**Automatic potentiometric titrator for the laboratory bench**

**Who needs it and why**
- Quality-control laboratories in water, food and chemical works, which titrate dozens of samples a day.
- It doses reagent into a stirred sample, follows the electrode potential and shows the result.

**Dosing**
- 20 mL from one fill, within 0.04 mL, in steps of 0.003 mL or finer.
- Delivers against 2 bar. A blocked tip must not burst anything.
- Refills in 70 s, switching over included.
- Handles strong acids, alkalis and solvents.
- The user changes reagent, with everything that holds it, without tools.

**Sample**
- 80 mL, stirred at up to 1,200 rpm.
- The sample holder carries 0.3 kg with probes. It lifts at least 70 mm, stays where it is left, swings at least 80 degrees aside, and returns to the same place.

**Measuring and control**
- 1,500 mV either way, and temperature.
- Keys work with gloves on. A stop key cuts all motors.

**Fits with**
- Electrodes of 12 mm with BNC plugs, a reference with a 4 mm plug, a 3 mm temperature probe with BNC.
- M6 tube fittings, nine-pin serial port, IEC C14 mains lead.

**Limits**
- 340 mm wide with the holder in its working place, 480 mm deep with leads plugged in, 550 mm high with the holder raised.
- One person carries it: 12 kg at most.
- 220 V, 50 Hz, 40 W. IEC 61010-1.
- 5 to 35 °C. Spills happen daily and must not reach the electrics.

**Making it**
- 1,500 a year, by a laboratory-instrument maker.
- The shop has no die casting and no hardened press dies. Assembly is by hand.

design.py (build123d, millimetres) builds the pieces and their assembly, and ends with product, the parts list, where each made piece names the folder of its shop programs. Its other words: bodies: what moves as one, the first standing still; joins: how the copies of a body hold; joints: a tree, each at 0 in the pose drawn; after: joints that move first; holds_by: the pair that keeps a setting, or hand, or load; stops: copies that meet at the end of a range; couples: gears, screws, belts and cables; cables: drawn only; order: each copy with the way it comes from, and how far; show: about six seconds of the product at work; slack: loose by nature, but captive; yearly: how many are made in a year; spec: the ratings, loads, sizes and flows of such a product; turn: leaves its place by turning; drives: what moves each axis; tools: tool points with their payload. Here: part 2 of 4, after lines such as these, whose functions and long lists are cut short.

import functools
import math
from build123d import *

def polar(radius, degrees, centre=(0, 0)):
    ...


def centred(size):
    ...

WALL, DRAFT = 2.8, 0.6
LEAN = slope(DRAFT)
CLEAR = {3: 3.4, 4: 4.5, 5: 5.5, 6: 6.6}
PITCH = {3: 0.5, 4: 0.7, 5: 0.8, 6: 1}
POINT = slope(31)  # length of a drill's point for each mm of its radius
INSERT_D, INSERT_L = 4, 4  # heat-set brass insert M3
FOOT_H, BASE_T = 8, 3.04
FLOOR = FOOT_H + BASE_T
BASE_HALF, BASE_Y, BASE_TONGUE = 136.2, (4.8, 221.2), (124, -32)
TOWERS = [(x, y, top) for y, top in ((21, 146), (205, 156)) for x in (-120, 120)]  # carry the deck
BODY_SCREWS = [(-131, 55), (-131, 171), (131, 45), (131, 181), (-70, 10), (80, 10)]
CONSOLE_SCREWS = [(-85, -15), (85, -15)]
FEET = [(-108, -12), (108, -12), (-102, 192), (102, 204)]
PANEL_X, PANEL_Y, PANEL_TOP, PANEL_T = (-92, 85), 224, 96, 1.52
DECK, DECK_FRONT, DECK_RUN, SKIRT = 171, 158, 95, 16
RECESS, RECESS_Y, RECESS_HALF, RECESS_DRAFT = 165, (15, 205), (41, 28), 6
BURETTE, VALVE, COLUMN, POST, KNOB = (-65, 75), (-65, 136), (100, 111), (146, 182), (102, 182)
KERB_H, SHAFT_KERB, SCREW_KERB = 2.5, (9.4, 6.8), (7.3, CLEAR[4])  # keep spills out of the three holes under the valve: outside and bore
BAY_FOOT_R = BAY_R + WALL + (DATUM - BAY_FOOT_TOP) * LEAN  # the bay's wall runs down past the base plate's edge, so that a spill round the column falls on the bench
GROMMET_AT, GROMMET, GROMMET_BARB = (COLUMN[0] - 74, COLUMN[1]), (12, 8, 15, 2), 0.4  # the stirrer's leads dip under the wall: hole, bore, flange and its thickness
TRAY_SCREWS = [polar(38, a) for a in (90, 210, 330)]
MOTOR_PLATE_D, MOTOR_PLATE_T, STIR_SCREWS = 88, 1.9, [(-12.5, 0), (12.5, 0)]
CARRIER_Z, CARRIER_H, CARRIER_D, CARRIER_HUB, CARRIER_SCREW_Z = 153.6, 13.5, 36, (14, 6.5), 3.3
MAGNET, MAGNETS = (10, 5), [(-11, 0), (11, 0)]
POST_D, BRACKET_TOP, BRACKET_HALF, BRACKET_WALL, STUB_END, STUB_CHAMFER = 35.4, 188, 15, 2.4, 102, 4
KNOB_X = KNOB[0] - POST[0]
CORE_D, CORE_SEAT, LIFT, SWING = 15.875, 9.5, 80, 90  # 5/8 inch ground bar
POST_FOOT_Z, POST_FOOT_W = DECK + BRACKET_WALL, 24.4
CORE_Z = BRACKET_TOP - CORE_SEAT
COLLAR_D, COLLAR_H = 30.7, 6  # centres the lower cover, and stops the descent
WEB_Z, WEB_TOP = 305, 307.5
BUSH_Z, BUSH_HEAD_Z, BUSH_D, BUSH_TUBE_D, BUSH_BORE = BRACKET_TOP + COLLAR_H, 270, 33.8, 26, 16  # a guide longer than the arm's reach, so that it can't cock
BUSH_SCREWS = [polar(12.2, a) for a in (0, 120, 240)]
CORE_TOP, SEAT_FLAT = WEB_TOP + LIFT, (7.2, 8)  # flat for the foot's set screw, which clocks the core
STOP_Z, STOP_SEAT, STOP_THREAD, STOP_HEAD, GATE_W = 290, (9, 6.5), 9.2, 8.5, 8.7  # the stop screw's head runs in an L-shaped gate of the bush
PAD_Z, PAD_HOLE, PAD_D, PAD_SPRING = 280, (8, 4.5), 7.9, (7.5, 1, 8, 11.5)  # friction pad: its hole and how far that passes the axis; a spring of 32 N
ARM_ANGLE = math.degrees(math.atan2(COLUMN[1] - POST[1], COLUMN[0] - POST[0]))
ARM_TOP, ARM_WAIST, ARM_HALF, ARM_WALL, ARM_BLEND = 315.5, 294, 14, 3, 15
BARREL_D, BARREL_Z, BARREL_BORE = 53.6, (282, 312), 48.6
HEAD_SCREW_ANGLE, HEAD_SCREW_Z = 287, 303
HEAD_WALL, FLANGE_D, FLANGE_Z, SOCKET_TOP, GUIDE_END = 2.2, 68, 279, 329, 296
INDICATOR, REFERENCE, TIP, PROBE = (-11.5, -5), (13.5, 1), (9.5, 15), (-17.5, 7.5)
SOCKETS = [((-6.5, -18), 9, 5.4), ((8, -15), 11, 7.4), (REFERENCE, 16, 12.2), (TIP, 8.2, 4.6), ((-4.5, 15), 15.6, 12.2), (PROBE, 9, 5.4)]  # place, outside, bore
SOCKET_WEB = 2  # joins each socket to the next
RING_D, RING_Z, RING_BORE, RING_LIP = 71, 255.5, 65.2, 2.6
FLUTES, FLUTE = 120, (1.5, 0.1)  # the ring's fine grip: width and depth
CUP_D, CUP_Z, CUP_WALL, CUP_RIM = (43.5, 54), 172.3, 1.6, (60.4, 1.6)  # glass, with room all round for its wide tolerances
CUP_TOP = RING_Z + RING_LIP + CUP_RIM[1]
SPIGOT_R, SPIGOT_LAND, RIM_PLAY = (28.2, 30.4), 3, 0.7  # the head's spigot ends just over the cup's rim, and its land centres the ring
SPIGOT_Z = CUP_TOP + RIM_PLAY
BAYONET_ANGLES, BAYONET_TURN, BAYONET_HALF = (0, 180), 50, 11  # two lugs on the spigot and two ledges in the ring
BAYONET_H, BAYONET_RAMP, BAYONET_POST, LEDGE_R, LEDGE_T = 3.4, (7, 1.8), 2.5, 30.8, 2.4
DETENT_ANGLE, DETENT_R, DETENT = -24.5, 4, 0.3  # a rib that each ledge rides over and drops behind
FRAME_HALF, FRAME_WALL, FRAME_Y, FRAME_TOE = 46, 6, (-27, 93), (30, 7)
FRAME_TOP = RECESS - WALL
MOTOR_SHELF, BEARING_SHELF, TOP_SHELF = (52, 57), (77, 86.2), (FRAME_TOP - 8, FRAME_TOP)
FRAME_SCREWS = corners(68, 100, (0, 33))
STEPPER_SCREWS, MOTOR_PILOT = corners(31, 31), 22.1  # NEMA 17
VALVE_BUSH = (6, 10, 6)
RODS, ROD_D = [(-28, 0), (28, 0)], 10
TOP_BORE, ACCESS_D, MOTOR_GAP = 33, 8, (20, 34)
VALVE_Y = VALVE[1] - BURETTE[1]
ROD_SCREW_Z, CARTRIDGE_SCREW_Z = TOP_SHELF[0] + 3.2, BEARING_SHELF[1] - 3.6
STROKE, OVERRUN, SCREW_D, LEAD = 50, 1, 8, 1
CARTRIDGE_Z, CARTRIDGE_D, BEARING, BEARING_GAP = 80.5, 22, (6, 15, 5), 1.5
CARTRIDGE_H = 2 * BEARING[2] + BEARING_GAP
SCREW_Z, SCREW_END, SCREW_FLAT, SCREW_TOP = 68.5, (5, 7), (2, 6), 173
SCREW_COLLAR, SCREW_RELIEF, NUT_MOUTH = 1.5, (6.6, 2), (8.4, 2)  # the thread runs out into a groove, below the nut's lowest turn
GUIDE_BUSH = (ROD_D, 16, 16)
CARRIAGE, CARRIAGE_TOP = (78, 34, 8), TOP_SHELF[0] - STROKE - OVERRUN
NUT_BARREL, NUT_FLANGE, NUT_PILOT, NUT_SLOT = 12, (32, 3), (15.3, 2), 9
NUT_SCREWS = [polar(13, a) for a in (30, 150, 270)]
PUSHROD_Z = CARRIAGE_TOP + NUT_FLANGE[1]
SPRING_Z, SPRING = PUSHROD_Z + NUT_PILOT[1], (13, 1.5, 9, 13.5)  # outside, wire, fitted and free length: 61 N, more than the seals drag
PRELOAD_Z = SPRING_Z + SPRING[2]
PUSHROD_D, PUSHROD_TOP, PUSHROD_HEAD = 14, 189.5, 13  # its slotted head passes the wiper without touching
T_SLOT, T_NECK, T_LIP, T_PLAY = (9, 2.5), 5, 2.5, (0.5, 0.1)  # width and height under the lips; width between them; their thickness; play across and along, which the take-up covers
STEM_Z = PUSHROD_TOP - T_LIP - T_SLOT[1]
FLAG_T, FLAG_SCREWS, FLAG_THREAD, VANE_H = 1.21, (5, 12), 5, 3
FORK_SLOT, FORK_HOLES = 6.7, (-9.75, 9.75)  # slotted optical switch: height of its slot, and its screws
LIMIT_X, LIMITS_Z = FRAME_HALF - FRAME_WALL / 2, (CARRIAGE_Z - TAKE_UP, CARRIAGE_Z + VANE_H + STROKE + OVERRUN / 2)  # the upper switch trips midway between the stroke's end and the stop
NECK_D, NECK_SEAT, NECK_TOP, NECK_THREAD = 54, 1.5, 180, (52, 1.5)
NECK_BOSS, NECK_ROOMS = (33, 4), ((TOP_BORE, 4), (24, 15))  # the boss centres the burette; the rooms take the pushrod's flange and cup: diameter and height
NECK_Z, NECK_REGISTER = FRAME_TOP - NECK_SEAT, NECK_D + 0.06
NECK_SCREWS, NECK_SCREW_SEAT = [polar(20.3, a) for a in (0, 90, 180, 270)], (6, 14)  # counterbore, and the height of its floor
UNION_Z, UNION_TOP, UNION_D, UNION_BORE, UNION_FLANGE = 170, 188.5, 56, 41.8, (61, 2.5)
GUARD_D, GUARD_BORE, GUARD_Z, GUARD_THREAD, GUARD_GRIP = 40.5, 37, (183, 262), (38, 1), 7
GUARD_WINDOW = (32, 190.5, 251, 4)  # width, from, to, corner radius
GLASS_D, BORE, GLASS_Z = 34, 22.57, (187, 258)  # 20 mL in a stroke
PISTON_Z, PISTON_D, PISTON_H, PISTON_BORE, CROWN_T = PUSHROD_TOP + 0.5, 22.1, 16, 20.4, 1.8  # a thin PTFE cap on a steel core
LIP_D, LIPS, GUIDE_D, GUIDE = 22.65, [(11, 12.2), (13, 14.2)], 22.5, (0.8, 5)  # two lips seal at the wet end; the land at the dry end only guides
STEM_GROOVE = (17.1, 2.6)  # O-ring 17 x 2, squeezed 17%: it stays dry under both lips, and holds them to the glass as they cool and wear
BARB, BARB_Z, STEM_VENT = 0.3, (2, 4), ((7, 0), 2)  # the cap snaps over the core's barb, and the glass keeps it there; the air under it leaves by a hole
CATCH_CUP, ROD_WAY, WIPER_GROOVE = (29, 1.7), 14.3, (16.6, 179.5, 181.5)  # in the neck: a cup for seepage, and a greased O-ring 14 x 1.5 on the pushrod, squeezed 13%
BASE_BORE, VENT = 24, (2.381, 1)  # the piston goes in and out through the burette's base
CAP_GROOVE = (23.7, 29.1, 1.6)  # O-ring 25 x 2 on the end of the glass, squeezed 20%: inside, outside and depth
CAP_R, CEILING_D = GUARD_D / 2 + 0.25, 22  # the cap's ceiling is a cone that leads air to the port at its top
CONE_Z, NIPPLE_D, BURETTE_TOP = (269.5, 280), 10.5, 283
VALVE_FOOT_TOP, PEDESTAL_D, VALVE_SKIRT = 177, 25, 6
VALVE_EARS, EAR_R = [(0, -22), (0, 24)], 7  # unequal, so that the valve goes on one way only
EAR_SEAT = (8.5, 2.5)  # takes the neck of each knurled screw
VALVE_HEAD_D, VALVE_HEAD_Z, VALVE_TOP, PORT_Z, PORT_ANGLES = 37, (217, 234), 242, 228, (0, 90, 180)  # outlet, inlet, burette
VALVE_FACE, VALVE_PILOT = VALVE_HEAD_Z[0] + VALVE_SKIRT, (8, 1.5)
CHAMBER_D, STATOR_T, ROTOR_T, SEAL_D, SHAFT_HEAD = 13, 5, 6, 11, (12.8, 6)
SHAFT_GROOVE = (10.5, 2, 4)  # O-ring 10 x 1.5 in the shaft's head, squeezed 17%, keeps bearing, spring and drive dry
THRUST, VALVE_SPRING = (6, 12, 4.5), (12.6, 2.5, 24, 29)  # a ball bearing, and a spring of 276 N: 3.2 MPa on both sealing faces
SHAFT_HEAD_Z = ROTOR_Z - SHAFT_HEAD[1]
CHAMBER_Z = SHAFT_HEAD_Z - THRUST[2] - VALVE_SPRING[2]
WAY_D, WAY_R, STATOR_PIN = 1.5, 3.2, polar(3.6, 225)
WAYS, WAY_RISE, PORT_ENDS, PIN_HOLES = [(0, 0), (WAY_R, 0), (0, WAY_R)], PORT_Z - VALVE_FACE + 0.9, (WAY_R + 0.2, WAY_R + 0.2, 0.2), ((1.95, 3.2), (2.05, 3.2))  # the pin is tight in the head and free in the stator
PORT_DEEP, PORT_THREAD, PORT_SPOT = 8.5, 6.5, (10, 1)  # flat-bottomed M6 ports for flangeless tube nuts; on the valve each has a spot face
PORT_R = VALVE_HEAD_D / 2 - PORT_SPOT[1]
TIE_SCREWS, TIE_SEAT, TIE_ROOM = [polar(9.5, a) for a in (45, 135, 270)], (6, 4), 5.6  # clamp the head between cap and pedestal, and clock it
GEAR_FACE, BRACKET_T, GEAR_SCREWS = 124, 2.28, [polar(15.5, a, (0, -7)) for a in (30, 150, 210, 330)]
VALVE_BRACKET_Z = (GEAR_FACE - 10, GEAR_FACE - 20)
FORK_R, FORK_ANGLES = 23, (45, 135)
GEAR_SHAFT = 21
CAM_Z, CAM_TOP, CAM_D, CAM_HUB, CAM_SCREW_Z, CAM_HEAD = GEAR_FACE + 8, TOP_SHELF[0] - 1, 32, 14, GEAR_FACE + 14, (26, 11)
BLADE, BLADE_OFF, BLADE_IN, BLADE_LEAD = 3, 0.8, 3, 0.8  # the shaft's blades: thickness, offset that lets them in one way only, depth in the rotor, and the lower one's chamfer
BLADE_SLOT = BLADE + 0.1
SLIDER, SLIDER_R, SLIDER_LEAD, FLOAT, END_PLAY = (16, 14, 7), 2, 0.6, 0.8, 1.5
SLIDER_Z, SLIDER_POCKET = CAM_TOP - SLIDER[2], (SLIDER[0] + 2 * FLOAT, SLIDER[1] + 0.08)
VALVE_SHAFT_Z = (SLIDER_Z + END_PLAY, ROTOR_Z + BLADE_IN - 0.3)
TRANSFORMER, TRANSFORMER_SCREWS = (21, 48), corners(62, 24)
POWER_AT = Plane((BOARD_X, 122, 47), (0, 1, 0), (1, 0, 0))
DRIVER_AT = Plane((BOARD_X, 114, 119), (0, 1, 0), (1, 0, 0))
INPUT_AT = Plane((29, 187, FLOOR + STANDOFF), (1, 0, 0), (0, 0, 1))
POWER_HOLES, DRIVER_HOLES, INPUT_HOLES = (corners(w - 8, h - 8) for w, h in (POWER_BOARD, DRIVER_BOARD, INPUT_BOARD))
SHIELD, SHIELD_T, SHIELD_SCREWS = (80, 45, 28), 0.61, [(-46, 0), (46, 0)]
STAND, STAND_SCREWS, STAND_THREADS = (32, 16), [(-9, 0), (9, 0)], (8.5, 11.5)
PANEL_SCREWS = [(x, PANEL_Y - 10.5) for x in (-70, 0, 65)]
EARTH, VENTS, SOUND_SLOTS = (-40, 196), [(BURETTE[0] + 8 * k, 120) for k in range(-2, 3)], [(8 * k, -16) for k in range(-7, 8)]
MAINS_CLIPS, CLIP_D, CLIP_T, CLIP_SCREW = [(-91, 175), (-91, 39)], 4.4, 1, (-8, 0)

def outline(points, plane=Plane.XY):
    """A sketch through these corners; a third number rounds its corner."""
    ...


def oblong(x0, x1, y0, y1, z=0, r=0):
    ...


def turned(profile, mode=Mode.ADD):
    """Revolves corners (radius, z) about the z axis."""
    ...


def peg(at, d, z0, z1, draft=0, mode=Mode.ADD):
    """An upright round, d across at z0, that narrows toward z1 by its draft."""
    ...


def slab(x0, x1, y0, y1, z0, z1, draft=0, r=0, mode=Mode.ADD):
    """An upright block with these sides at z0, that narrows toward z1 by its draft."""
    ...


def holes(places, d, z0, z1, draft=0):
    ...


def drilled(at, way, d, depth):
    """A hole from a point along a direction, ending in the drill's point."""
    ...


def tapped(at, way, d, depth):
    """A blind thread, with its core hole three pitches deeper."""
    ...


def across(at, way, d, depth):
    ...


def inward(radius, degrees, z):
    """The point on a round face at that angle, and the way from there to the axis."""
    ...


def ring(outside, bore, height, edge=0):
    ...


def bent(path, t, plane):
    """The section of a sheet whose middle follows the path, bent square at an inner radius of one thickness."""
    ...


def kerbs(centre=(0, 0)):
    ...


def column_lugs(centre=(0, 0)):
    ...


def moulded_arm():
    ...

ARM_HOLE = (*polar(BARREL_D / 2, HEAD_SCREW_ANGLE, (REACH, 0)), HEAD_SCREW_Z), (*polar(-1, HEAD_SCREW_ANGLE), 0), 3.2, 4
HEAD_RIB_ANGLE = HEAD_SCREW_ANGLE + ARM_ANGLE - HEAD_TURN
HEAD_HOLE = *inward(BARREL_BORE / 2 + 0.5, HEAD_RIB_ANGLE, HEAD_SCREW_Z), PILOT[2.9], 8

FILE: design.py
def make_arm():
    with BuildPart() as arm:
        add(moulded_arm())
        across(*ARM_HOLE)
    return arm.part


def barrel_radius(z):
    return BARREL_BORE / 2 - 0.18 + (ARM_TOP - z) * LEAN


RING_R, RING_H, BAYONET_Z = RING_BORE / 2, FLANGE_Z - RING_Z - 0.5, CUP_TOP + BAYONET_H
LEDGE_Z, LEDGE_Y = BAYONET_Z - RING_Z, (-BAYONET_HALF, BAYONET_HALF - BAYONET_POST - 0.1)


def bayonet_lug():
    """A ledge climbs its ramp, stops at its post, and drops behind the detent rib."""
    half, (run, rise), post = BAYONET_HALF, BAYONET_RAMP, BAYONET_Z + LEDGE_T
    side = [(-half, SPIGOT_Z), (half, SPIGOT_Z), (half, post), (half - BAYONET_POST, post), (half - BAYONET_POST, BAYONET_Z), (run - half, BAYONET_Z), (-half, BAYONET_Z - rise)]
    with BuildPart() as lug:
        extrude(outline(side, Plane.YZ), RING_R, dir=(1, 0, 0))
        peg(polar(LEDGE_R + DETENT - DETENT_R, DETENT_ANGLE), 2 * DETENT_R, SPIGOT_Z, post)
        peg((0, 0), RING_BORE - 0.6, SPIGOT_Z, post, mode=Mode.INTERSECT)
        holes([(0, 0)], sum(SPIGOT_R), SPIGOT_Z, post)
    return lug.part


def moulded_head():
    w, top, shoulder, r, (bore, spigot), land = HEAD_WALL, BARREL_Z[1], BARREL_Z[0], barrel_radius, SPIGOT_R, FLANGE_Z - SPIGOT_LAND
    with BuildPart() as head:
        turned([(0, top), (r(top), top, 0.5), (r(shoulder), shoulder), (FLANGE_D / 2, shoulder, 1.5), (FLANGE_D / 2, FLANGE_Z), (RING_R, FLANGE_Z), (RING_R - 0.05, land + 1), (spigot + 0.17, land - 1), (spigot, SPIGOT_Z),
                (bore, SPIGOT_Z), (bore - 0.2, FLANGE_Z + 0.4), (r(FLANGE_Z) - w, FLANGE_Z + 0.4), (r(top) - w, top - w), (0, top - w)])
        for angle in BAYONET_ANGLES:
            add(Rot(0, 0, angle) * bayonet_lug())
        for (a, *_), (b, *_) in zip(SOCKETS, SOCKETS[1:]):
            along = Plane(a, x_dir=Vector(b) - Vector(a), z_dir=(0, 0, 1))
            loft([along * oblong(0, math.dist(a, b), -half, half, z) for half, z in ((SOCKET_WEB / 2, top), (SOCKET_WEB / 2 - (SOCKET_TOP - top) * LEAN, SOCKET_TOP))], ruled=True)
        for at, outside, way in SOCKETS:
            peg(at, outside, top - 1, SOCKET_TOP, DRAFT)
            holes([at], way, SOCKET_TOP, top - w, -DRAFT)
        peg(INDICATOR, 15.6, top - 1, GUIDE_END, DRAFT)
        holes([INDICATOR], 12.2, GUIDE_END, top, -DRAFT)
        rib = lambda less, z: Rot(0, 0, HEAD_RIB_ANGLE) * oblong(17.6 + less, 23.2, less - 3.1, 3.1 - less, z)
        loft([rib(0.15, HEAD_SCREW_Z - 3), rib(0, top - 1)], ruled=True)  # takes the screw
    return head.part


def make_socket_head():
    with BuildPart() as head:
        add(moulded_head())
        across(*HEAD_HOLE)
    return head.part


def ledge_room(z0, z1, wider=0):
    """The plan of the ring's two ledges, between these heights."""
    with BuildPart() as room:
        for angle in BAYONET_ANGLES:
            extrude(Rot(0, 0, angle) * oblong(0, RING_D, LEDGE_Y[0] - wider, LEDGE_Y[1] + wider, z0), z1 - z0, dir=(0, 0, 1))
        peg((0, 0), RING_BORE + 0.2, z1, z0, -1, Mode.INTERSECT)
        holes([(0, 0)], 2 * (LEDGE_R - wider), z0, z1)
    return room.part


def make_cup_ring():
    r, mouth = RING_D / 2, CUP_D[1] / 2 + 0.6
    with BuildPart() as cup_ring:
        turned([(mouth, 0), (r - RING_H * LEAN, 0, 2.5), (r, RING_H, 0.8), (RING_R + 0.2, RING_H), (RING_R - 0.05, RING_LIP), (mouth, RING_LIP)])
        wide, deep = FLUTE
        flute = outline([(r - deep, 0), (r + deep, -wide), (r + deep, wide)], Plane.XY.offset(RING_H - 1))
        cutter = extrude(flute, RING_H, dir=(-LEAN, 0, -1), mode=Mode.PRIVATE)
        with PolarLocations(0, FLUTES):
            add(cutter, mode=Mode.SUBTRACT)
        add(ledge_room(LEDGE_Z, LEDGE_Z + LEDGE_T))
        add(ledge_room(0, LEDGE_Z, 0.1), mode=Mode.SUBTRACT)  # the mould reaches the ledges through these windows
    return cup_ring.part


def cup_radius(z):
    return (CUP_D[0] + (CUP_D[1] - CUP_D[0]) * (z - CUP_Z) / (CUP_TOP - CUP_RIM[1] - CUP_Z)) / 2


def make_cup():
    """Bought, in glass."""
    w, h = CUP_WALL, CUP_TOP - CUP_Z
    with BuildPart() as cup:
        turned([(0, 0), (CUP_D[0] / 2, 0, 3), (CUP_D[1] / 2, h - CUP_RIM[1]), (CUP_RIM[0] / 2, h - CUP_RIM[1]), (CUP_RIM[0] / 2, h), (cup_radius(CUP_TOP) - w, h), (cup_radius(CUP_Z + w) - w, w, 1.5), (0, w)])
    return cup.part


# ======== Turned pieces: their corners as (radius, z) from the lower end

NECK_H, UNION_H, GUARD_H = NECK_TOP - NECK_Z, UNION_TOP - UNION_Z, GUARD_Z[1] - GUARD_Z[0]
NECK_SHOULDER, NECK_RELIEF = UNION_Z - 0.8 - NECK_Z, 2.5
BOSS_TOP, NECK_WIPER = NECK_H + NECK_BOSS[1], [z - NECK_Z for z in WIPER_GROOVE[1:]]
NECK_CONE, CATCH_FLOOR = NECK_ROOMS[1][1] + (NECK_ROOMS[1][0] - ROD_WAY) / 2 * POINT, BOSS_TOP - CATCH_CUP[1]
NECK_BORE = [(CATCH_CUP[0] / 2, BOSS_TOP), (CATCH_CUP[0] / 2, CATCH_FLOOR), (ROD_WAY / 2, CATCH_FLOOR), (ROD_WAY / 2, NECK_WIPER[1]), *[(WIPER_GROOVE[0] / 2, z) for z in NECK_WIPER[::-1]], (ROD_WAY / 2, NECK_WIPER[0]),
             (ROD_WAY / 2, NECK_CONE), (NECK_ROOMS[1][0] / 2, NECK_ROOMS[1][1]), *[(d / 2, NECK_ROOMS[0][1]) for d, _ in NECK_ROOMS[::-1]]]
NECK_PROFILE = [(TOP_BORE / 2, 0.5), (TOP_BORE / 2 + 0.5, 0), (NECK_D / 2 - 0.5, 0), (NECK_D / 2, 0.5), (NECK_D / 2, NECK_SHOULDER), (NECK_THREAD[0] / 2 - 1.1, NECK_SHOULDER), (NECK_THREAD[0] / 2 - 1.1, NECK_SHOULDER + NECK_RELIEF),
                (NECK_THREAD[0] / 2, NECK_SHOULDER + NECK_RELIEF), (NECK_THREAD[0] / 2, NECK_H - 1), (NECK_THREAD[0] / 2 - 1, NECK_H), (NECK_BOSS[0] / 2, NECK_H), (NECK_BOSS[0] / 2, BOSS_TOP - 0.8), (NECK_BOSS[0] / 2 - 0.8, BOSS_TOP), *NECK_BORE]
UNION_LIP = GUARD_Z[0] - UNION_Z
UNION_PROFILE = [(NECK_THREAD[0] / 2, 0), (UNION_FLANGE[0] / 2 - 0.4, 0), (UNION_FLANGE[0] / 2, 0.4), (UNION_FLANGE[0] / 2, UNION_FLANGE[1] - 0.8), (UNION_D / 2, UNION_FLANGE[1] + 0.8), (UNION_D / 2, UNION_H, 2), (UNION_BORE / 2, UNION_H),
                 (UNION_BORE / 2, UNION_LIP + 0.6), (UNION_BORE / 2 + 0.6, UNION_LIP), (NECK_THREAD[0] / 2 + 0.1, UNION_LIP), (NECK_THREAD[0] / 2 + 0.1, UNION_LIP - NECK_RELIEF), (NECK_THREAD[0] / 2, UNION_LIP - NECK_RELIEF)]
GUARD_PROFILE = [(GUARD_THREAD[0] / 2, 0), (GUARD_D / 2 - 0.3, 0), (GUARD_D / 2, 0.3), (GUARD_D / 2, GUARD_H - 0.3), (GUARD_D / 2 - 0.3, GUARD_H), (GUARD_THREAD[0] / 2, GUARD_H), (GUARD_THREAD[0] / 2, GUARD_H - GUARD_GRIP),
                 (GUARD_BORE / 2, GUARD_H - GUARD_GRIP), (GUARD_BORE / 2, GUARD_GRIP), (GUARD_THREAD[0] / 2, GUARD_GRIP)]
PLUG_R, PLUG_L, PLUG_RELIEF, GLASS_SEAT_R = GUARD_THREAD[0] / 2, 6, 1.5, GLASS_D / 2 + 0.15  # the threaded ends of burette base and cap
BASE_FLANGE, BASE_SEAT, BASE_RECESS = GUARD_Z[0] - NECK_TOP, GLASS_Z[0] - NECK_TOP, (NECK_BOSS[0] / 2 + 0.05, NECK_BOSS[1] + 0.3)
BURETTE_BASE_PROFILE = [(BASE_RECESS[0], 0.6), (BASE_RECESS[0] + 0.6, 0), (25, 0), (25, BASE_FLANGE), (PLUG_R - 0.7, BASE_FLANGE), (PLUG_R - 0.7, BASE_FLANGE + PLUG_RELIEF), (PLUG_R, BASE_FLANGE + PLUG_RELIEF),
                        (PLUG_R, BASE_FLANGE + PLUG_L - 0.6), (PLUG_R - 0.6, BASE_FLANGE + PLUG_L), (GLASS_SEAT_R, BASE_FLANGE + PLUG_L), (GLASS_SEAT_R, BASE_SEAT),
                        (BASE_BORE / 2, BASE_SEAT), (BASE_BORE / 2, BASE_RECESS[1] + 0.8), (BASE_BORE / 2 + 0.8, BASE_RECESS[1]), BASE_RECESS]
BURETTE_CAP_Z, CAP_SHOULDER = GUARD_Z[1] - PLUG_L, PLUG_L + 0.3  # clear of the guard, so that the thread draws it onto the glass
CAP_SEAT, CAP_H = GLASS_Z[1] - BURETTE_CAP_Z, CONE_Z[1] - BURETTE_CAP_Z
BURETTE_CAP_PROFILE = [(0, CAP_SEAT), (GLASS_SEAT_R, CAP_SEAT), (GLASS_SEAT_R, 0), (PLUG_R - 0.6, 0), (PLUG_R, 0.6), (PLUG_R, PLUG_L - PLUG_RELIEF), (PLUG_R - 0.7, PLUG_L - PLUG_RELIEF), (PLUG_R - 0.7, CAP_SHOULDER), (CAP_R, CAP_SHOULDER),
                       (CAP_R, CONE_Z[0] - BURETTE_CAP_Z, 1.5), (NIPPLE_D / 2, CAP_H), (0, CAP_H)]
ROOT_R, LIP_R, GUIDE_R, POCKET_R = PISTON_D / 2, LIP_D / 2, GUIDE_D / 2, PISTON_BORE / 2
crown = lambda r, under=0: (r, PISTON_H + (ROOT_R - r) * POINT - under)
CROWN_H, PISTON_GROOVES = crown(1)[1], [(GUIDE[1], LIPS[0][0]), (LIPS[0][1], LIPS[1][0])]
PISTON_PROFILE = [crown(0, CROWN_T), crown(POCKET_R, CROWN_T), (POCKET_R, BARB_Z[1]), *[(POCKET_R + BARB + 0.05, z) for z in BARB_Z[::-1]], (POCKET_R, BARB_Z[0]), (POCKET_R, 0.7), (POCKET_R + 0.3, 0), (ROOT_R, 0), *[(GUIDE_R, z) for z in GUIDE],
                  *[p for (a, b), lip in zip(PISTON_GROOVES, LIPS) for p in ((ROOT_R, a), (ROOT_R, b), (LIP_R, lip[0]), (LIP_R, lip[1]))], crown(ROOT_R), crown(1), (0, CROWN_H)]
STEM_RISE, STEM_HEAD_R, STEM_FOOT, STEM_NECK_R = PISTON_Z - STEM_Z, POCKET_R - 0.05, ((T_SLOT[0] - T_PLAY[0]) / 2, T_SLOT[1] - T_PLAY[1]), (T_NECK - T_PLAY[0]) / 2
STEM_BARB, STEM_RING = [STEM_RISE + z for z in BARB_Z], [STEM_RISE + (sum(PISTON_GROOVES[1]) + side * STEM_GROOVE[1]) / 2 for side in (-1, 1)]
STEM_CONE = [crown(r, CROWN_T - STEM_RISE) for r in (STEM_HEAD_R, 1)]
STEM_L = STEM_CONE[1][1]
STEM_PROFILE = [(0, 0), (STEM_FOOT[0] - 0.4, 0), (STEM_FOOT[0], 0.4), STEM_FOOT, (STEM_NECK_R, STEM_FOOT[1]), (STEM_NECK_R, STEM_BARB[0]), (POCKET_R + BARB, STEM_BARB[0]), (POCKET_R + BARB, STEM_BARB[0] + 0.4), (STEM_HEAD_R, STEM_BARB[1]),
                (STEM_HEAD_R, STEM_RING[0]), *[(STEM_GROOVE[0] / 2, z) for z in STEM_RING], (STEM_HEAD_R, STEM_RING[1]), *STEM_CONE, (0, STEM_L)]
PUSHROD_L, T_FLOOR, PUSHROD_CUP, PUSHROD_BORE = PUSHROD_TOP - PUSHROD_Z, STEM_Z - PUSHROD_Z, (20, 18), (8.5, 68.5)
PUSHROD_PROFILE = [(0, PUSHROD_BORE[1] + PUSHROD_BORE[0] / 2 * POINT), (PUSHROD_BORE[0] / 2, PUSHROD_BORE[1]), (PUSHROD_BORE[0] / 2, PUSHROD_CUP[1] - 2), (NUT_PILOT[0] / 2 + 0.03, PUSHROD_CUP[1] - 2), (NUT_PILOT[0] / 2 + 0.03, 0.4), (NUT_PILOT[0] / 2 + 0.43, 0),
                   (NUT_FLANGE[0] / 2, 0), (NUT_FLANGE[0] / 2, 3), (PUSHROD_CUP[0] / 2, 3), (PUSHROD_CUP[0] / 2, PUSHROD_CUP[1]), (PUSHROD_D / 2, PUSHROD_CUP[1] + 3), (PUSHROD_D / 2, T_FLOOR - 1.5),
                   (PUSHROD_HEAD / 2, T_FLOOR), (PUSHROD_HEAD / 2, PUSHROD_L - 0.5), (PUSHROD_HEAD / 2 - 0.5, PUSHROD_L), (0, PUSHROD_L)]
NUT_TOP = CARRIAGE[2] + NUT_FLANGE[1]
LEAD_NUT_PROFILE = [(SCREW_D / 2, NUT_MOUTH[1]), (NUT_MOUTH[0] / 2, NUT_MOUTH[1]), (NUT_MOUTH[0] / 2, 0), (NUT_BARREL / 2 - 0.53, 0), (NUT_BARREL / 2 - 0.03, 0.5), (NUT_BARREL / 2 - 0.03, CARRIAGE[2]), (NUT_FLANGE[0] / 2, CARRIAGE[2]), (NUT_FLANGE[0] / 2, NUT_TOP), (NUT_PILOT[0] / 2, NUT_TOP),
                    (NUT_PILOT[0] / 2, NUT_TOP + NUT_PILOT[1] - 0.4), (NUT_PILOT[0] / 2 - 0.4, NUT_TOP + NUT_PILOT[1]), (SCREW_D / 2, NUT_TOP + NUT_PILOT[1])]
SCREW_L, SCREW_SHOULDER, LOCK_THREAD = SCREW_TOP - SCREW_Z, CARTRIDGE_Z + CARTRIDGE_H - SCREW_Z, CARTRIDGE_Z - SCREW_Z + 1
SCREW_GROOVE = (SCREW_SHOULDER + SCREW_COLLAR, SCREW_SHOULDER + SCREW_COLLAR + SCREW_RELIEF[1])
LEAD_SCREW_PROFILE = [(0, 0), (SCREW_END[0] / 2 - 0.4, 0), (SCREW_END[0] / 2 - 0.01, 0.4), (SCREW_END[0] / 2 - 0.01, SCREW_END[1]), (BEARING[0] / 2, SCREW_END[1] + 0.6), (BEARING[0] / 2, SCREW_SHOULDER), (SCREW_D / 2, SCREW_SHOULDER),
                      (SCREW_D / 2, SCREW_GROOVE[0]), *[(SCREW_RELIEF[0] / 2, z) for z in SCREW_GROOVE], (SCREW_D / 2, SCREW_GROOVE[1]), (SCREW_D / 2, SCREW_L - 0.7), (SCREW_D / 2 - 0.7, SCREW_L), (0, SCREW_L)]
CARTRIDGE_SEAT, CARTRIDGE_RIB = BEARING_SHELF[1] - CARTRIDGE_Z, 13
CARTRIDGE_PROFILE = [(BEARING[1] / 2, 0), (CARTRIDGE_D / 2 - 0.52, 0), (CARTRIDGE_D / 2 - 0.02, 0.5), (CARTRIDGE_D / 2 - 0.02, CARTRIDGE_SEAT), (14, CARTRIDGE_SEAT), (14, CARTRIDGE_H - 0.5), (13.5, CARTRIDGE_H), (BEARING[1] / 2 + 0.3, CARTRIDGE_H),
                     (BEARING[1] / 2, CARTRIDGE_H - 0.3), (BEARING[1] / 2, BEARING[2] + BEARING_GAP), (CARTRIDGE_RIB / 2, BEARING[2] + BEARING_GAP), (CARTRIDGE_RIB / 2, BEARING[2]), (BEARING[1] / 2, BEARING[2])]
VALVE_HEAD_H, SKIRT_R = VALVE_HEAD_Z[1] - VALVE_HEAD_Z[0], PEDESTAL_D / 2 + 0.05
VALVE_HEAD_PROFILE = [(0, VALVE_SKIRT), (SKIRT_R, VALVE_SKIRT), (SKIRT_R, 0.5), (SKIRT_R + 0.5, 0), (VALVE_HEAD_D / 2 - 0.5, 0), (VALVE_HEAD_D / 2, 0.5), (VALVE_HEAD_D / 2, VALVE_HEAD_H - 0.3), (VALVE_HEAD_D / 2 - 0.3, VALVE_HEAD_H), (0, VALVE_HEAD_H)]
VALVE_CAP_H, VALVE_CAP_PILOT = VALVE_TOP - VALVE_HEAD_Z[1], (VALVE_PILOT[0] / 2 - 0.04, 0.3 - VALVE_PILOT[1])
VALVE_CAP_PROFILE = [(0, VALVE_CAP_PILOT[1]), (VALVE_CAP_PILOT[0] - 0.3, VALVE_CAP_PILOT[1]), (VALVE_CAP_PILOT[0], VALVE_CAP_PILOT[1] + 0.3), (VALVE_CAP_PILOT[0], 0), (VALVE_HEAD_D / 2 - 0.3, 0), (VALVE_HEAD_D / 2, 0.3), (VALVE_HEAD_D / 2, VALVE_CAP_H, 1.5), (0, VALVE_CAP_H)]
VALVE_FOOT_H, VALVE_BODY_H, VALVE_BLANK_R, SHAFT_WAY = VALVE_FOOT_TOP - RECESS, VALVE_FACE - RECESS, VALVE_EARS[1][1] + EAR_R + 0.5, 6.5
VALVE_BODY_PROFILE = [(SHAFT_WAY / 2, 0), (VALVE_BLANK_R, 0), (VALVE_BLANK_R, VALVE_FOOT_H), (PEDESTAL_D / 2, VALVE_FOOT_H), (PEDESTAL_D / 2, VALVE_BODY_H - 0.4), (PEDESTAL_D / 2 - 0.4, VALVE_BODY_H),
                      (CHAMBER_D / 2 + 0.4, VALVE_BODY_H), (CHAMBER_D / 2, VALVE_BODY_H - 1), (CHAMBER_D / 2, CHAMBER_Z - RECESS), (SHAFT_WAY / 2, CHAMBER_Z - RECESS)]
WEEP = *inward(PEDESTAL_D / 2, 90, SHAFT_HEAD_Z + SHAFT_GROOVE[2] + 1.4 - RECESS), 2, 7  # lets a leak out, just above the shaft's O-ring
KERB_SEATS = [(at, outside + 0.4) for at, (outside, _) in kerbs()], KERB_H + 0.5
disc = lambda d, h: [(0, 0), (d / 2 - 0.3, 0), (d / 2, 0.3), (d / 2, h - 0.3), (d / 2 - 0.3, h), (0, h)]
landed = lambda d, h: [*disc(d, h)[:3], (d / 2, h - (d - SEAL_D) / 2), (SEAL_D / 2, h), (0, h)]
ROTOR_PROFILE, STATOR_PROFILE = landed(CHAMBER_D - 0.2, ROTOR_T), landed(CHAMBER_D - 0.1, STATOR_T)
CAM_H, CAM_BORE, CAM_SHAFT_HOLE, CAM_DRILL, CAM_DISC = CAM_TOP - CAM_Z, GEAR_FACE + GEAR_SHAFT - CAM_Z, 6.02, 5.6, 2  # the bore's step stops on the motor's shaft
CAM_WAIST = (CAM_DISC, CAM_H - CAM_HEAD[1])  # room for the optical switches
CAM_PROFILE = [(CAM_DRILL / 2, CAM_H), (CAM_DRILL / 2, CAM_BORE), (CAM_SHAFT_HOLE / 2, CAM_BORE), (CAM_SHAFT_HOLE / 2, 0), (CAM_D / 2, 0), (CAM_D / 2, CAM_DISC),
               *[(CAM_HUB / 2, z) for z in CAM_WAIST], (CAM_HEAD[0] / 2, CAM_WAIST[1]), (CAM_HEAD[0] / 2, CAM_H - 0.5), (CAM_HEAD[0] / 2 - 0.5, CAM_H)]
CARRIER_BORE = 3.2
CARRIER_PROFILE = [(CARRIER_BORE / 2, 0), (CARRIER_HUB[0] / 2 - 0.5, 0), (CARRIER_HUB[0] / 2, 0.5), (CARRIER_HUB[0] / 2, CARRIER_HUB[1]), (CARRIER_D / 2, CARRIER_HUB[1]), (CARRIER_D / 2, CARRIER_H - 0.5), (CARRIER_D / 2 - 0.5, CARRIER_H), (CARRIER_BORE / 2, CARRIER_H)]
CORE_L, VALVE_SHAFT_L, BUSH_L = CORE_TOP - CORE_Z, VALVE_SHAFT_Z[1] - VALVE_SHAFT_Z[0], WEB_Z - BUSH_Z
CORE_PROFILE = [(0, 0), (CORE_D / 2 - 0.5, 0), (CORE_D / 2, 0.5), (CORE_D / 2, CORE_L - 2), (CORE_D / 2 - 0.8, CORE_L), (0, CORE_L)]
SHAFT_R, SHAFT_TIP, SHAFT_NECK = 5.97 / 2, (2.9, 7.5), SHAFT_HEAD_Z - VALVE_SHAFT_Z[0]
SHAFT_RING = [SHAFT_NECK + z for z in SHAFT_GROOVE[1:]]
VALVE_SHAFT_PROFILE = [(0, 0), (SHAFT_TIP[0] - 0.3, 0), (SHAFT_TIP[0], 0.3), SHAFT_TIP, (SHAFT_R, SHAFT_TIP[1] + 0.4), (SHAFT_R, SHAFT_NECK),
                       (SHAFT_HEAD[0] / 2, SHAFT_NECK), (SHAFT_HEAD[0] / 2, SHAFT_RING[0]), *[(SHAFT_GROOVE[0] / 2, z) for z in SHAFT_RING], (SHAFT_HEAD[0] / 2, SHAFT_RING[1]),
                       (SHAFT_HEAD[0] / 2, VALVE_SHAFT_L - 0.3), (SHAFT_HEAD[0] / 2 - 0.3, VALVE_SHAFT_L), (0, VALVE_SHAFT_L)]
SHAFT_BLADES = (0, SLIDER[2]), (SHAFT_NECK + SHAFT_HEAD[1], VALVE_SHAFT_L)
COLLAR_PROFILE = ring(COLLAR_D, CORE_D + 0.06, COLLAR_H, 0.4)
BUSH_THREAD, BUSH_NECK, BUSH_FOOT_R = 8.5, BUSH_HEAD_Z - BUSH_Z, BUSH_D / 2 + (WEB_Z - BUSH_HEAD_Z) * LEAN  # its head follows the sleeve's draft
BUSH_PROFILE = [(BUSH_BORE / 2, 0.8), (BUSH_BORE / 2 + 0.8, 0), (BUSH_TUBE_D / 2 - 1, 0), (BUSH_TUBE_D / 2, 1), (BUSH_TUBE_D / 2, BUSH_NECK), (BUSH_FOOT_R, BUSH_NECK),
                (BUSH_D / 2, BUSH_L - 0.5), (BUSH_D / 2 - 0.5, BUSH_L), (BUSH_BORE / 2 + 0.5, BUSH_L), (BUSH_BORE / 2, BUSH_L - 0.5)]
PAD_BACK = PAD_SPRING[2] - PAD_HOLE[1]
PAD_H, PAD_CROWN = BUSH_BORE / 2 - PAD_BACK, BUSH_BORE / 2 - math.sqrt(BUSH_BORE**2 - PAD_D**2) / 2

# ======== Piston drive


def frame_section():
    """The extruded profile: two walls with toes, and shelves for motor, bearings and neck."""
    out, inner, toe = FRAME_HALF, FRAME_HALF - FRAME_WALL, FLOOR + FRAME_TOE[1]
    half = [(FRAME_TOE[0], FLOOR), (out, FLOOR), (out, FRAME_TOP), (0, FRAME_TOP), (0, MOTOR_SHELF[0]), (inner, MOTOR_SHELF[0]), (inner, toe), (FRAME_TOE[0], toe)]
    loop = half[4:] + half[:3]
    rim = loop[1:] + [(-x, z) for x, z in loop[:0:-1]]
    return rim, [[(-inner, a), (inner, a), (inner, b), (-inner, b)] for a, b in ((MOTOR_SHELF[1], BEARING_SHELF[0]), (BEARING_SHELF[1], TOP_SHELF[0]))]


def frame_side_holes():
    """The frame's threads that open sideways or down: place, direction, size and depth."""
    boards = [plane.from_local_coords(at) for plane, places in ((POWER_AT, POWER_HOLES), (DRIVER_AT, DRIVER_HOLES)) for at in places]
    through = [((FRAME_HALF, p.Y - BURETTE[1], p.Z), (-1, 0, 0), 3, FRAME_WALL) for p in boards]
    through += [((side * FRAME_HALF, 0, ROD_SCREW_Z), (-side, 0, 0), 4, FRAME_HALF - RODS[1][0] - 4) for side in (-1, 1)]
    through += [((0, FRAME_Y[0], CARTRIDGE_SCREW_Z), (0, 1, 0), 4, -FRAME_Y[0] - CARTRIDGE_D / 2 + 1)]
    through += [((*at, FLOOR), (0, 0, 1), 4, FRAME_TOE[1]) for at in FRAME_SCREWS]
    blind = [((LIMIT_X, FRAME_Y[0], z + k), (0, 1, 0), 3, 6.5) for z in LIMITS_Z for k in FORK_HOLES]
    blind += [((side * LIMIT_X, FRAME_Y[1], z), (0, -1, 0), 3, 6.5) for side in (-1, 1) for z in VALVE_BRACKET_Z]
    return through, blind


def make_drive_frame():
    rim, windows = frame_section()
    front = Plane.XZ.offset(-FRAME_Y[0])
    with BuildPart() as frame:
        extrude(outline(rim, front), FRAME_Y[1] - FRAME_Y[0], dir=(0, 1, 0))
        for window in windows:
            extrude(outline(window, front), FRAME_Y[1] - FRAME_Y[0], dir=(0, 1, 0), mode=Mode.SUBTRACT)
        holes([(0, 0)], NECK_REGISTER, NECK_Z, FRAME_TOP)
        holes([(0, 0)], TOP_BORE, *TOP_SHELF)
        holes([(0, 0)], CARTRIDGE_D, *BEARING_SHELF)
        holes([(0, 0)], MOTOR_PILOT, *MOTOR_SHELF)
        holes(RODS, ROD_D, BEARING_SHELF[0], FRAME_TOP)
        holes(STEPPER_SCREWS, CLEAR[3], *MOTOR_SHELF)
        holes(STEPPER_SCREWS, ACCESS_D, BEARING_SHELF[0], FRAME_TOP)
        holes(NECK_SCREWS, 3, *TOP_SHELF)
        holes([(0, VALVE_Y)], VALVE_BUSH[1], *TOP_SHELF)
        holes([(x, VALVE_Y + y) for x, y in VALVE_EARS], 4, *TOP_SHELF)
        slab(-MOTOR_GAP[0], MOTOR_GAP[0], MOTOR_GAP[1], FRAME_Y[1], *BEARING_SHELF, mode=Mode.SUBTRACT)
        through, blind = frame_side_holes()
        for hole in through:
            across(*hole)
        for hole in blind:
            tapped(*hole)
    return frame.part


def make_neck():
    with BuildPart() as neck:
        turned(NECK_PROFILE)
        holes(NECK_SCREWS, CLEAR[3], 0, NECK_H)
        holes(NECK_SCREWS, *NECK_SCREW_SEAT, NECK_H)
    return neck.part


def make_bearing_cartridge():
    with BuildPart() as cartridge:
        turned(CARTRIDGE_PROFILE)
    return cartridge.part


def make_lead_screw():
    with BuildPart() as screw:
        turned(LEAD_SCREW_PROFILE)
        slab(-4, 4, -4, -SCREW_FLAT[0], 0, SCREW_FLAT[1], mode=Mode.SUBTRACT)  # flat for the coupling's screw
    return screw.part


def make_lead_nut():
    with BuildPart() as nut:
        turned(LEAD_NUT_PROFILE)
        holes(NUT_SCREWS, CLEAR[3], CARRIAGE[2], NUT_TOP)
    return nut.part


def coil(outside, wire, fitted, free):
    with BuildPart() as spring:
        turned(ring(outside, outside - 2 * wire, fitted))  # the room of its coils
    return spring.part


def make_preload_spring():
    return coil(*SPRING)


def carriage_plan():
    return oblong(*centred(CARRIAGE), r=6)


def make_carriage():
    _, wide, thick = CARRIAGE
    with BuildPart() as carriage:
        extrude(carriage_plan(), thick)
        holes(RODS, GUIDE_BUSH[1], 0, thick)
        holes([(0, 0)], NUT_BARREL, 0, thick)
        slab(-NUT_SLOT / 2, NUT_SLOT / 2, 0, wide, 0, thick, mode=Mode.SUBTRACT)  # it slides on past the screw
        holes(NUT_SCREWS, 3, 0, thick)
        for x in FLAG_SCREWS:
            tapped((x, -wide / 2, thick / 2), (0, 1, 0), 3, FLAG_THREAD)
    return carriage.part


def make_flag():
    root, vane, t = -CARRIAGE[1] / 2 - FLAG_T / 2, FRAME_Y[0] - FORK_SLOT, FLAG_T
    with BuildPart() as flag:
        extrude(bent([(1, root), (19.5, root), (19.5, vane), (LIMIT_X - 6.5, vane)], t, Plane.XY), CARRIAGE[2] - 0.2, dir=(0, 0, 1))
        slab(27, LIMIT_X, vane - t, vane + t, VANE_H, CARRIAGE[2], mode=Mode.SUBTRACT)
        for x in FLAG_SCREWS:
            across((x, root - t, CARRIAGE[2] / 2), (0, 1, 0), 3.2, 2 * t)
    return flag.part


KEY_SCREW_Z = PRELOAD_Z + 2 - PUSHROD_Z


def t_slot(width, z):
    """Open to the front; its round end centres the stem."""
    with BuildSketch(Plane.XY.offset(z)) as slot:
        SlotCenterPoint((0, -PUSHROD_HEAD / 3), (0, 0), width)
    return slot.sketch


def make_pushrod():
    with BuildPart() as rod:
        turned(PUSHROD_PROFILE)
        holes(NUT_SCREWS, CLEAR[3], 0, 3)
        across(*inward(PUSHROD_CUP[0] / 2, 210, KEY_SCREW_Z), 3, 4)
        extrude(t_slot(T_NECK, T_FLOOR), PUSHROD_L - T_FLOOR, mode=Mode.SUBTRACT)
        extrude(t_slot(T_SLOT[0], T_FLOOR), T_SLOT[1], mode=Mode.SUBTRACT)
    return rod.part


# ======== Burette


def make_piston():
    with BuildPart() as piston:
        turned(PISTON_PROFILE)
    return piston.part


def make_piston_stem():
    with BuildPart() as stem:
        turned(STEM_PROFILE)
        holes(STEM_VENT[:1], STEM_VENT[1], STEM_BARB[0], STEM_L)
    return stem.part


def make_burette_base():
    with BuildPart() as base:
        turned(BURETTE_BASE_PROFILE)
        slab(-VENT[0] / 2, VENT[0] / 2, 0, PLUG_R + 1, BASE_SEAT - VENT[1], BASE_FLANGE + PLUG_L, mode=Mode.SUBTRACT)  # air for the room behind the piston
    return base.part


def make_burette_nut():
    with BuildPart() as nut:
        turned(UNION_PROFILE)
    return nut.part


def guard_window():
    wide, z0, z1, r = GUARD_WINDOW
    return [(x, z - GUARD_Z[0], r) for x, z in ((-wide / 2, z0), (wide / 2, z0), (wide / 2, z1), (-wide / 2, z1))]


def make_guard():
    with BuildPart() as guard:
        turned(GUARD_PROFILE)
        extrude(outline(guard_window(), Plane.XZ), GUARD_D, dir=(0, -1, 0), mode=Mode.SUBTRACT)
    return guard.part


def port(at, way, length):
    """A flat-bottomed M6 port for a flangeless tube nut, and its way, which ends this far in."""
    across(at, way, 6 - PITCH[6], PORT_DEEP)
    across(at, way, 6, PORT_THREAD)
    drilled(at, way, WAY_D, length)


def make_burette_cap():
    with BuildPart() as cap:
        turned(BURETTE_CAP_PROFILE)
        drilled((0, 0, 0), (0, 0, 1), CEILING_D, CAP_SEAT)
        port((0, 0, CAP_H), (0, 0, -1), CAP_H - CAP_SEAT)
        add(Pos(0, 0, CAP_SEAT) * lathed(ring(CAP_GROOVE[1], CAP_GROOVE[0], CAP_GROOVE[2])), mode=Mode.SUBTRACT)
    return cap.part


# ======== Valve


def valve_foot():
    hub = PEDESTAL_D / 2 + 2
    touch = lambda r, y, ear: (r * math.sqrt(1 - ((hub - EAR_R) / ear) ** 2), y + r * (hub - EAR_R) / ear)
    (_, front), (_, rear) = VALVE_EARS
    right = [touch(EAR_R, front, front), touch(hub, 0, front), touch(hub, 0, rear), touch(EAR_R, rear, rear)]
    with BuildSketch() as foot:
        Circle(hub)
        with Locations(*VALVE_EARS):
            Circle(EAR_R)
        Polygon(*right, *[(-x, y) for x, y in right[::-1]], align=None)
    return foot.sketch


def make_valve_body():
    with BuildPart() as body:
        turned(VALVE_BODY_PROFILE)
        extrude(valve_foot(), VALVE_BODY_H, mode=Mode.INTERSECT)
        holes(VALVE_EARS, CLEAR[4], 0, VALVE_FOOT_H)
        holes(VALVE_EARS, EAR_SEAT[0], VALVE_FOOT_H - EAR_SEAT[1], VALVE_FOOT_H)
        for at, d in KERB_SEATS[0]:
            holes([at], d, 0, KERB_SEATS[1])
        holes(TIE_SCREWS, CLEAR[3], 0, VALVE_BODY_H)
        holes(TIE_SCREWS, TIE_SEAT[0], 0, TIE_SEAT[1])
        drilled(*WEEP)
    return body.part


def make_valve_spring():
    return coil(*VALVE_SPRING)


def make_valve_head():
    face, z = VALVE_SKIRT, PORT_Z - VALVE_HEAD_Z[0]
    with BuildPart() as head:
        turned(VALVE_HEAD_PROFILE)
        holes([(0, 0)], VALVE_PILOT[0], VALVE_HEAD_H - VALVE_PILOT[1], VALVE_HEAD_H)
        for at in WAYS:
            drilled((*at, face), (0, 0, 1), WAY_D + 0.1, WAY_RISE)
        drilled((*STATOR_PIN, face), (0, 0, 1), *PIN_HOLES[0])
        for angle, reach in zip(PORT_ANGLES, PORT_ENDS):
            across(*inward(VALVE_HEAD_D / 2, angle, z), *PORT_SPOT)
            port(*inward(PORT_R, angle, z), PORT_R - reach)
        holes(TIE_SCREWS, CLEAR[3], face, VALVE_HEAD_H)
    return head.part


def make_valve_cap():
    with BuildPart() as cap:
        turned(VALVE_CAP_PROFILE)
        for at in TIE_SCREWS:
            drilled((*at, 0), (0, 0, 1), INSERT_D, TIE_ROOM)
    return cap.part


ROTOR_GROOVE = (1.587, 1)


def make_valve_rotor():
    with BuildPart() as rotor:
        turned(ROTOR_PROFILE)
        with BuildSketch(Plane.XY.offset(ROTOR_T)):
            SlotCenterPoint((WAY_R / 2, 0), (WAY_R, 0), ROTOR_GROOVE[0])
        extrude(amount=-ROTOR_GROOVE[1], mode=Mode.SUBTRACT)
        slab(BLADE_OFF - BLADE_SLOT / 2, BLADE_OFF + BLADE_SLOT / 2, -9, 9, 0, BLADE_IN, mode=Mode.SUBTRACT)
    return rotor.part


def make_valve_shaft():
    with BuildPart() as shaft:
        turned(VALVE_SHAFT_PROFILE)
        for z0, z1 in SHAFT_BLADES:
            for side in (-1, 1):
                slab(*sorted((BLADE_OFF + side * BLADE / 2, side * 7)), -7, 7, z0, z1, mode=Mode.SUBTRACT)
        for side in (-1, 1):
            flank = BLADE_OFF + side * BLADE / 2
            extrude(outline([(flank - side * BLADE_LEAD, 0), (flank, 0), (flank, BLADE_LEAD)], Plane.XZ), 7, both=True, mode=Mode.SUBTRACT)
    return shaft.part


def slider_plan():
    return oblong(*centred(SLIDER), r=SLIDER_R)


def slider_slot(grow=0, z=0):
    r = 1.3 + grow
    return oblong(*centred((BLADE_SLOT + 2 * grow, 2 * (SHAFT_TIP[0] + FLOAT + r))), z, r)


def make_valve_slider():
    """It has no top or front, and is too long to go into its pocket crosswise."""
    thick = SLIDER[2]
    with BuildPart() as slider:
        extrude(slider_plan(), thick)
        loft([slider_slot(grow, z) for grow, z in ((SLIDER_LEAD, 0), (0, SLIDER_LEAD), (0, thick - SLIDER_LEAD), (SLIDER_LEAD, thick))], ruled=True, mode=Mode.SUBTRACT)
    return slider.part


def slider_pocket(z=0):
    return Pos(BLADE_OFF, 0) * oblong(*centred(SLIDER_POCKET), z, SLIDER_R)


CAM_SLIT = (2.381, 10.5)


def make_valve_cam():
    with BuildPart() as cam:
        turned(CAM_PROFILE)
        extrude(slider_pocket(CAM_H), SLIDER[2], dir=(0, 0, -1), mode=Mode.SUBTRACT)
        with BuildSketch():
            SlotCenterPoint(polar(CAM_D / 2, FORK_ANGLES[0]), polar(CAM_SLIT[1], FORK_ANGLES[0]), CAM_SLIT[0])
        extrude(amount=CAM_DISC, mode=Mode.SUBTRACT)
        across(*inward(CAM_HUB / 2, 90, CAM_SCREW_Z - CAM_Z), 3, 5)
    return cam.part


def valve_fork_places():
    return [Rot(0, 0, a) * Pos(FORK_R, 0, BRACKET_T) * Rot(0, 0, 180) for a in FORK_ANGLES]


def valve_fork_screws():
    return [tuple((place * Pos(0, k)).position)[:2] for place in valve_fork_places() for k in FORK_HOLES]


def make_valve_bracket():
    t, rear, low = BRACKET_T, FRAME_Y[1] - VALVE_Y, VALVE_BRACKET_Z[1] - GEAR_FACE - 5
    with BuildPart() as bracket:
        extrude(bent([(-24, t / 2), (rear + t / 2, t / 2), (rear + t / 2, low)], t, Plane.YZ), FRAME_HALF - FRAME_WALL - 2, both=True)
        slab(-FRAME_HALF - 2, FRAME_HALF + 2, rear, rear + t, low, -5.5)
        holes([(0, 0)], 12.3, 0, t)
        holes(GEAR_SCREWS + valve_fork_screws(), CLEAR[3], 0, t)
        for side in (-1, 1):
            for z in VALVE_BRACKET_Z:
                across((side * LIMIT_X, rear, z - GEAR_FACE), (0, 1, 0), CLEAR[3], t)
    return bracket.part


# ======== Stirrer and post


def make_motor_plate():
    with BuildPart() as plate:
        peg((0, 0), MOTOR_PLATE_D, 0, MOTOR_PLATE_T)
        holes([(0, 0)], 13.2, 0, MOTOR_PLATE_T)
        holes(STIR_SCREWS + TRAY_SCREWS, CLEAR[3], 0, MOTOR_PLATE_T)
    return plate.part


def make_magnet_carrier():
    with BuildPart() as carrier:
        turned(CARRIER_PROFILE)
        holes(MAGNETS, MAGNET[0] + 0.1, CARRIER_H - MAGNET[1], CARRIER_H)
        across(*inward(CARRIER_HUB[0] / 2, 90, CARRIER_SCREW_Z), 3, CARRIER_HUB[0])
    return carrier.part


POST_FOOT_H, CORE_SEAT_D, CORE_SCREW_HEAD, CORE_THREAD = BRACKET_TOP - POST_FOOT_Z, CORE_D + 0.04, 13.5, 13
FOOT_SCREW = *inward(POST_FOOT_W / 2, ARM_ANGLE + 180, POST_FOOT_H - CORE_SEAT + 5), 4, 5


def post_foot_plan():
    with BuildSketch() as plan:
        SlotCenterPoint((KNOB_X / 2, 0), (0, 0), POST_FOOT_W)
    return plan.sketch


def make_post_foot():
    with BuildPart() as foot:
        extrude(post_foot_plan(), POST_FOOT_H)
        holes([(0, 0)], CORE_SEAT_D, POST_FOOT_H - CORE_SEAT, POST_FOOT_H)
        holes([(0, 0), (KNOB_X, 0)], CLEAR[6], 0, POST_FOOT_H)
        peg((0, 0), CORE_SCREW_HEAD, 0, 4, 45, Mode.SUBTRACT)
        across(*FOOT_SCREW)
    return foot.part


STOP_HOLE = *inward(STOP_SEAT[1], 180, STOP_Z - CORE_Z), 5, STOP_THREAD


def make_post_core():
    """In the arm's frame: the pad faces the cup, the stop screw and the flat face away."""
    with BuildPart() as core:
        turned(CORE_PROFILE)
        slab(-CORE_D, -SEAT_FLAT[0], -CORE_D, CORE_D, 0, SEAT_FLAT[1], mode=Mode.SUBTRACT)
        tapped((0, 0, 0), (0, 0, 1), 6, CORE_THREAD)
        across(STOP_HOLE[0], (-1, 0, 0), STOP_SEAT[0], CORE_D)
        tapped(*STOP_HOLE)
        across((-PAD_HOLE[1], 0, PAD_Z - CORE_Z), (1, 0, 0), PAD_HOLE[0], CORE_D)
    return core.part


def make_pad_spring():
    return coil(*PAD_SPRING)


def make_friction_pad():
    """Its crown has the radius of the bush's bore."""
    with BuildPart() as pad:
        with BuildSketch(Plane.XZ):
            with BuildLine():
                side = Polyline((0, PAD_H), (0, 0), (PAD_D / 2, 0), (PAD_D / 2, PAD_H - PAD_CROWN))
                TangentArc((0, PAD_H), side @ 1, tangent=(1, 0))
            make_face()
        revolve(axis=Axis.Z)
    return pad.part


def make_stop_collar():
    with BuildPart() as collar:
        turned(COLLAR_PROFILE)
        across(*inward(COLLAR_D / 2, 90, COLLAR_H / 2), 3, COLLAR_D / 2)
    return collar.part


GATE_Z = STOP_Z - LIFT - BUSH_Z + (GATE_W - STOP_HEAD) / 2, STOP_Z - BUSH_Z + 0.5


def gate_runs():
    """The upright run holds the cup over the stirrer; the level run lets the raised head swing, and carries it while it is aside."""
    runs = []
    for a, b in (((0, GATE_Z[0]), (0, GATE_Z[1])), ((0, GATE_Z[0]), (BUSH_TUBE_D / 2 + 2, GATE_Z[0]))):
        with BuildSketch(Plane.YZ) as run:
            SlotCenterPoint((Vector(a) + Vector(b)) / 2, b, GATE_W)
        runs.append(run.sketch)
    return runs


def make_friction_bush():
    with BuildPart() as bush:
        turned(BUSH_PROFILE)
        for run in gate_runs():
            extrude(run, BUSH_D, dir=(-1, 0, 0), mode=Mode.SUBTRACT)
        across((0, 0, GATE_Z[0]), (*polar(1, 180 - SWING), 0), GATE_W, BUSH_D)
        for at in BUSH_SCREWS:
            tapped((*at, BUSH_L), (0, 0, -1), 3, BUSH_THREAD)
    return bush.part


STAND_H = DECK - WALL - FLOOR


def make_post_stand():
    with BuildPart() as stand:
        slab(*centred(STAND), 0, STAND_H)
        for at in STAND_SCREWS:
            tapped((*at, 0), (0, 0, 1), 5, STAND_THREADS[0])
        tapped((0, 0, STAND_H), (0, 0, -1), 6, STAND_THREADS[1])
    return stand.part


# ======== Chassis and boards


def shifted(places, by):
    return [(x + by[0], y + by[1]) for x, y in places]


INPUT_XY = tuple(INPUT_AT.origin)[:2]
BASE_THREADS = FEET + PANEL_SCREWS + column_lugs(COLUMN) + shifted(MAINS_CLIPS, CLIP_SCREW) + shifted(INPUT_HOLES + SHIELD_SCREWS, INPUT_XY)  # M3

def make_base_plate():
    x, (y0, y1), (tx, ty) = BASE_HALF, BASE_Y, BASE_TONGUE
    with BuildPart() as base:
        right = [(tx, ty, 4), (tx, y0), (x, y0, 2), (x, y1, 2)]
        rear = [(PANEL_X[1], y1), (PANEL_X[1], PANEL_Y), (PANEL_X[0], PANEL_Y), (PANEL_X[0], y1)]
        with BuildSketch():
            add(outline(right + rear + [(-p[0], *p[1:]) for p in right[::-1]]))
            with Locations(COLUMN):
                Circle(BAY_FOOT_R + 0.4, mode=Mode.SUBTRACT)  # the bay is open to the bench
            fillet(vertices().sort_by_distance((x, COLUMN[1], 0))[:2], 2)
        extrude(amount=BASE_T)
        holes([GROMMET_AT], GROMMET[0], 0, BASE_T)
        holes(BASE_THREADS, 3, 0, BASE_T)
        holes(BODY_SCREWS + CONSOLE_SCREWS + [EARTH], 4, 0, BASE_T)
        holes(shifted(FRAME_SCREWS, BURETTE) + shifted(TRANSFORMER_SCREWS, TRANSFORMER), CLEAR[4], 0, BASE_T)
        holes(shifted(STAND_SCREWS, KNOB), CLEAR[5], 0, BASE_T)
        holes(TOWERS, 10, 0, BASE_T)
        with BuildSketch():
            with Locations(*VENTS):
                SlotOverall(40, 4, rotation=90)
            with Locations(*SOUND_SLOTS):  # air for the console, and a way out for the beeper
                SlotOverall(20, 4, rotation=90)
        extrude(amount=BASE_T, mode=Mode.SUBTRACT)
    return base.part
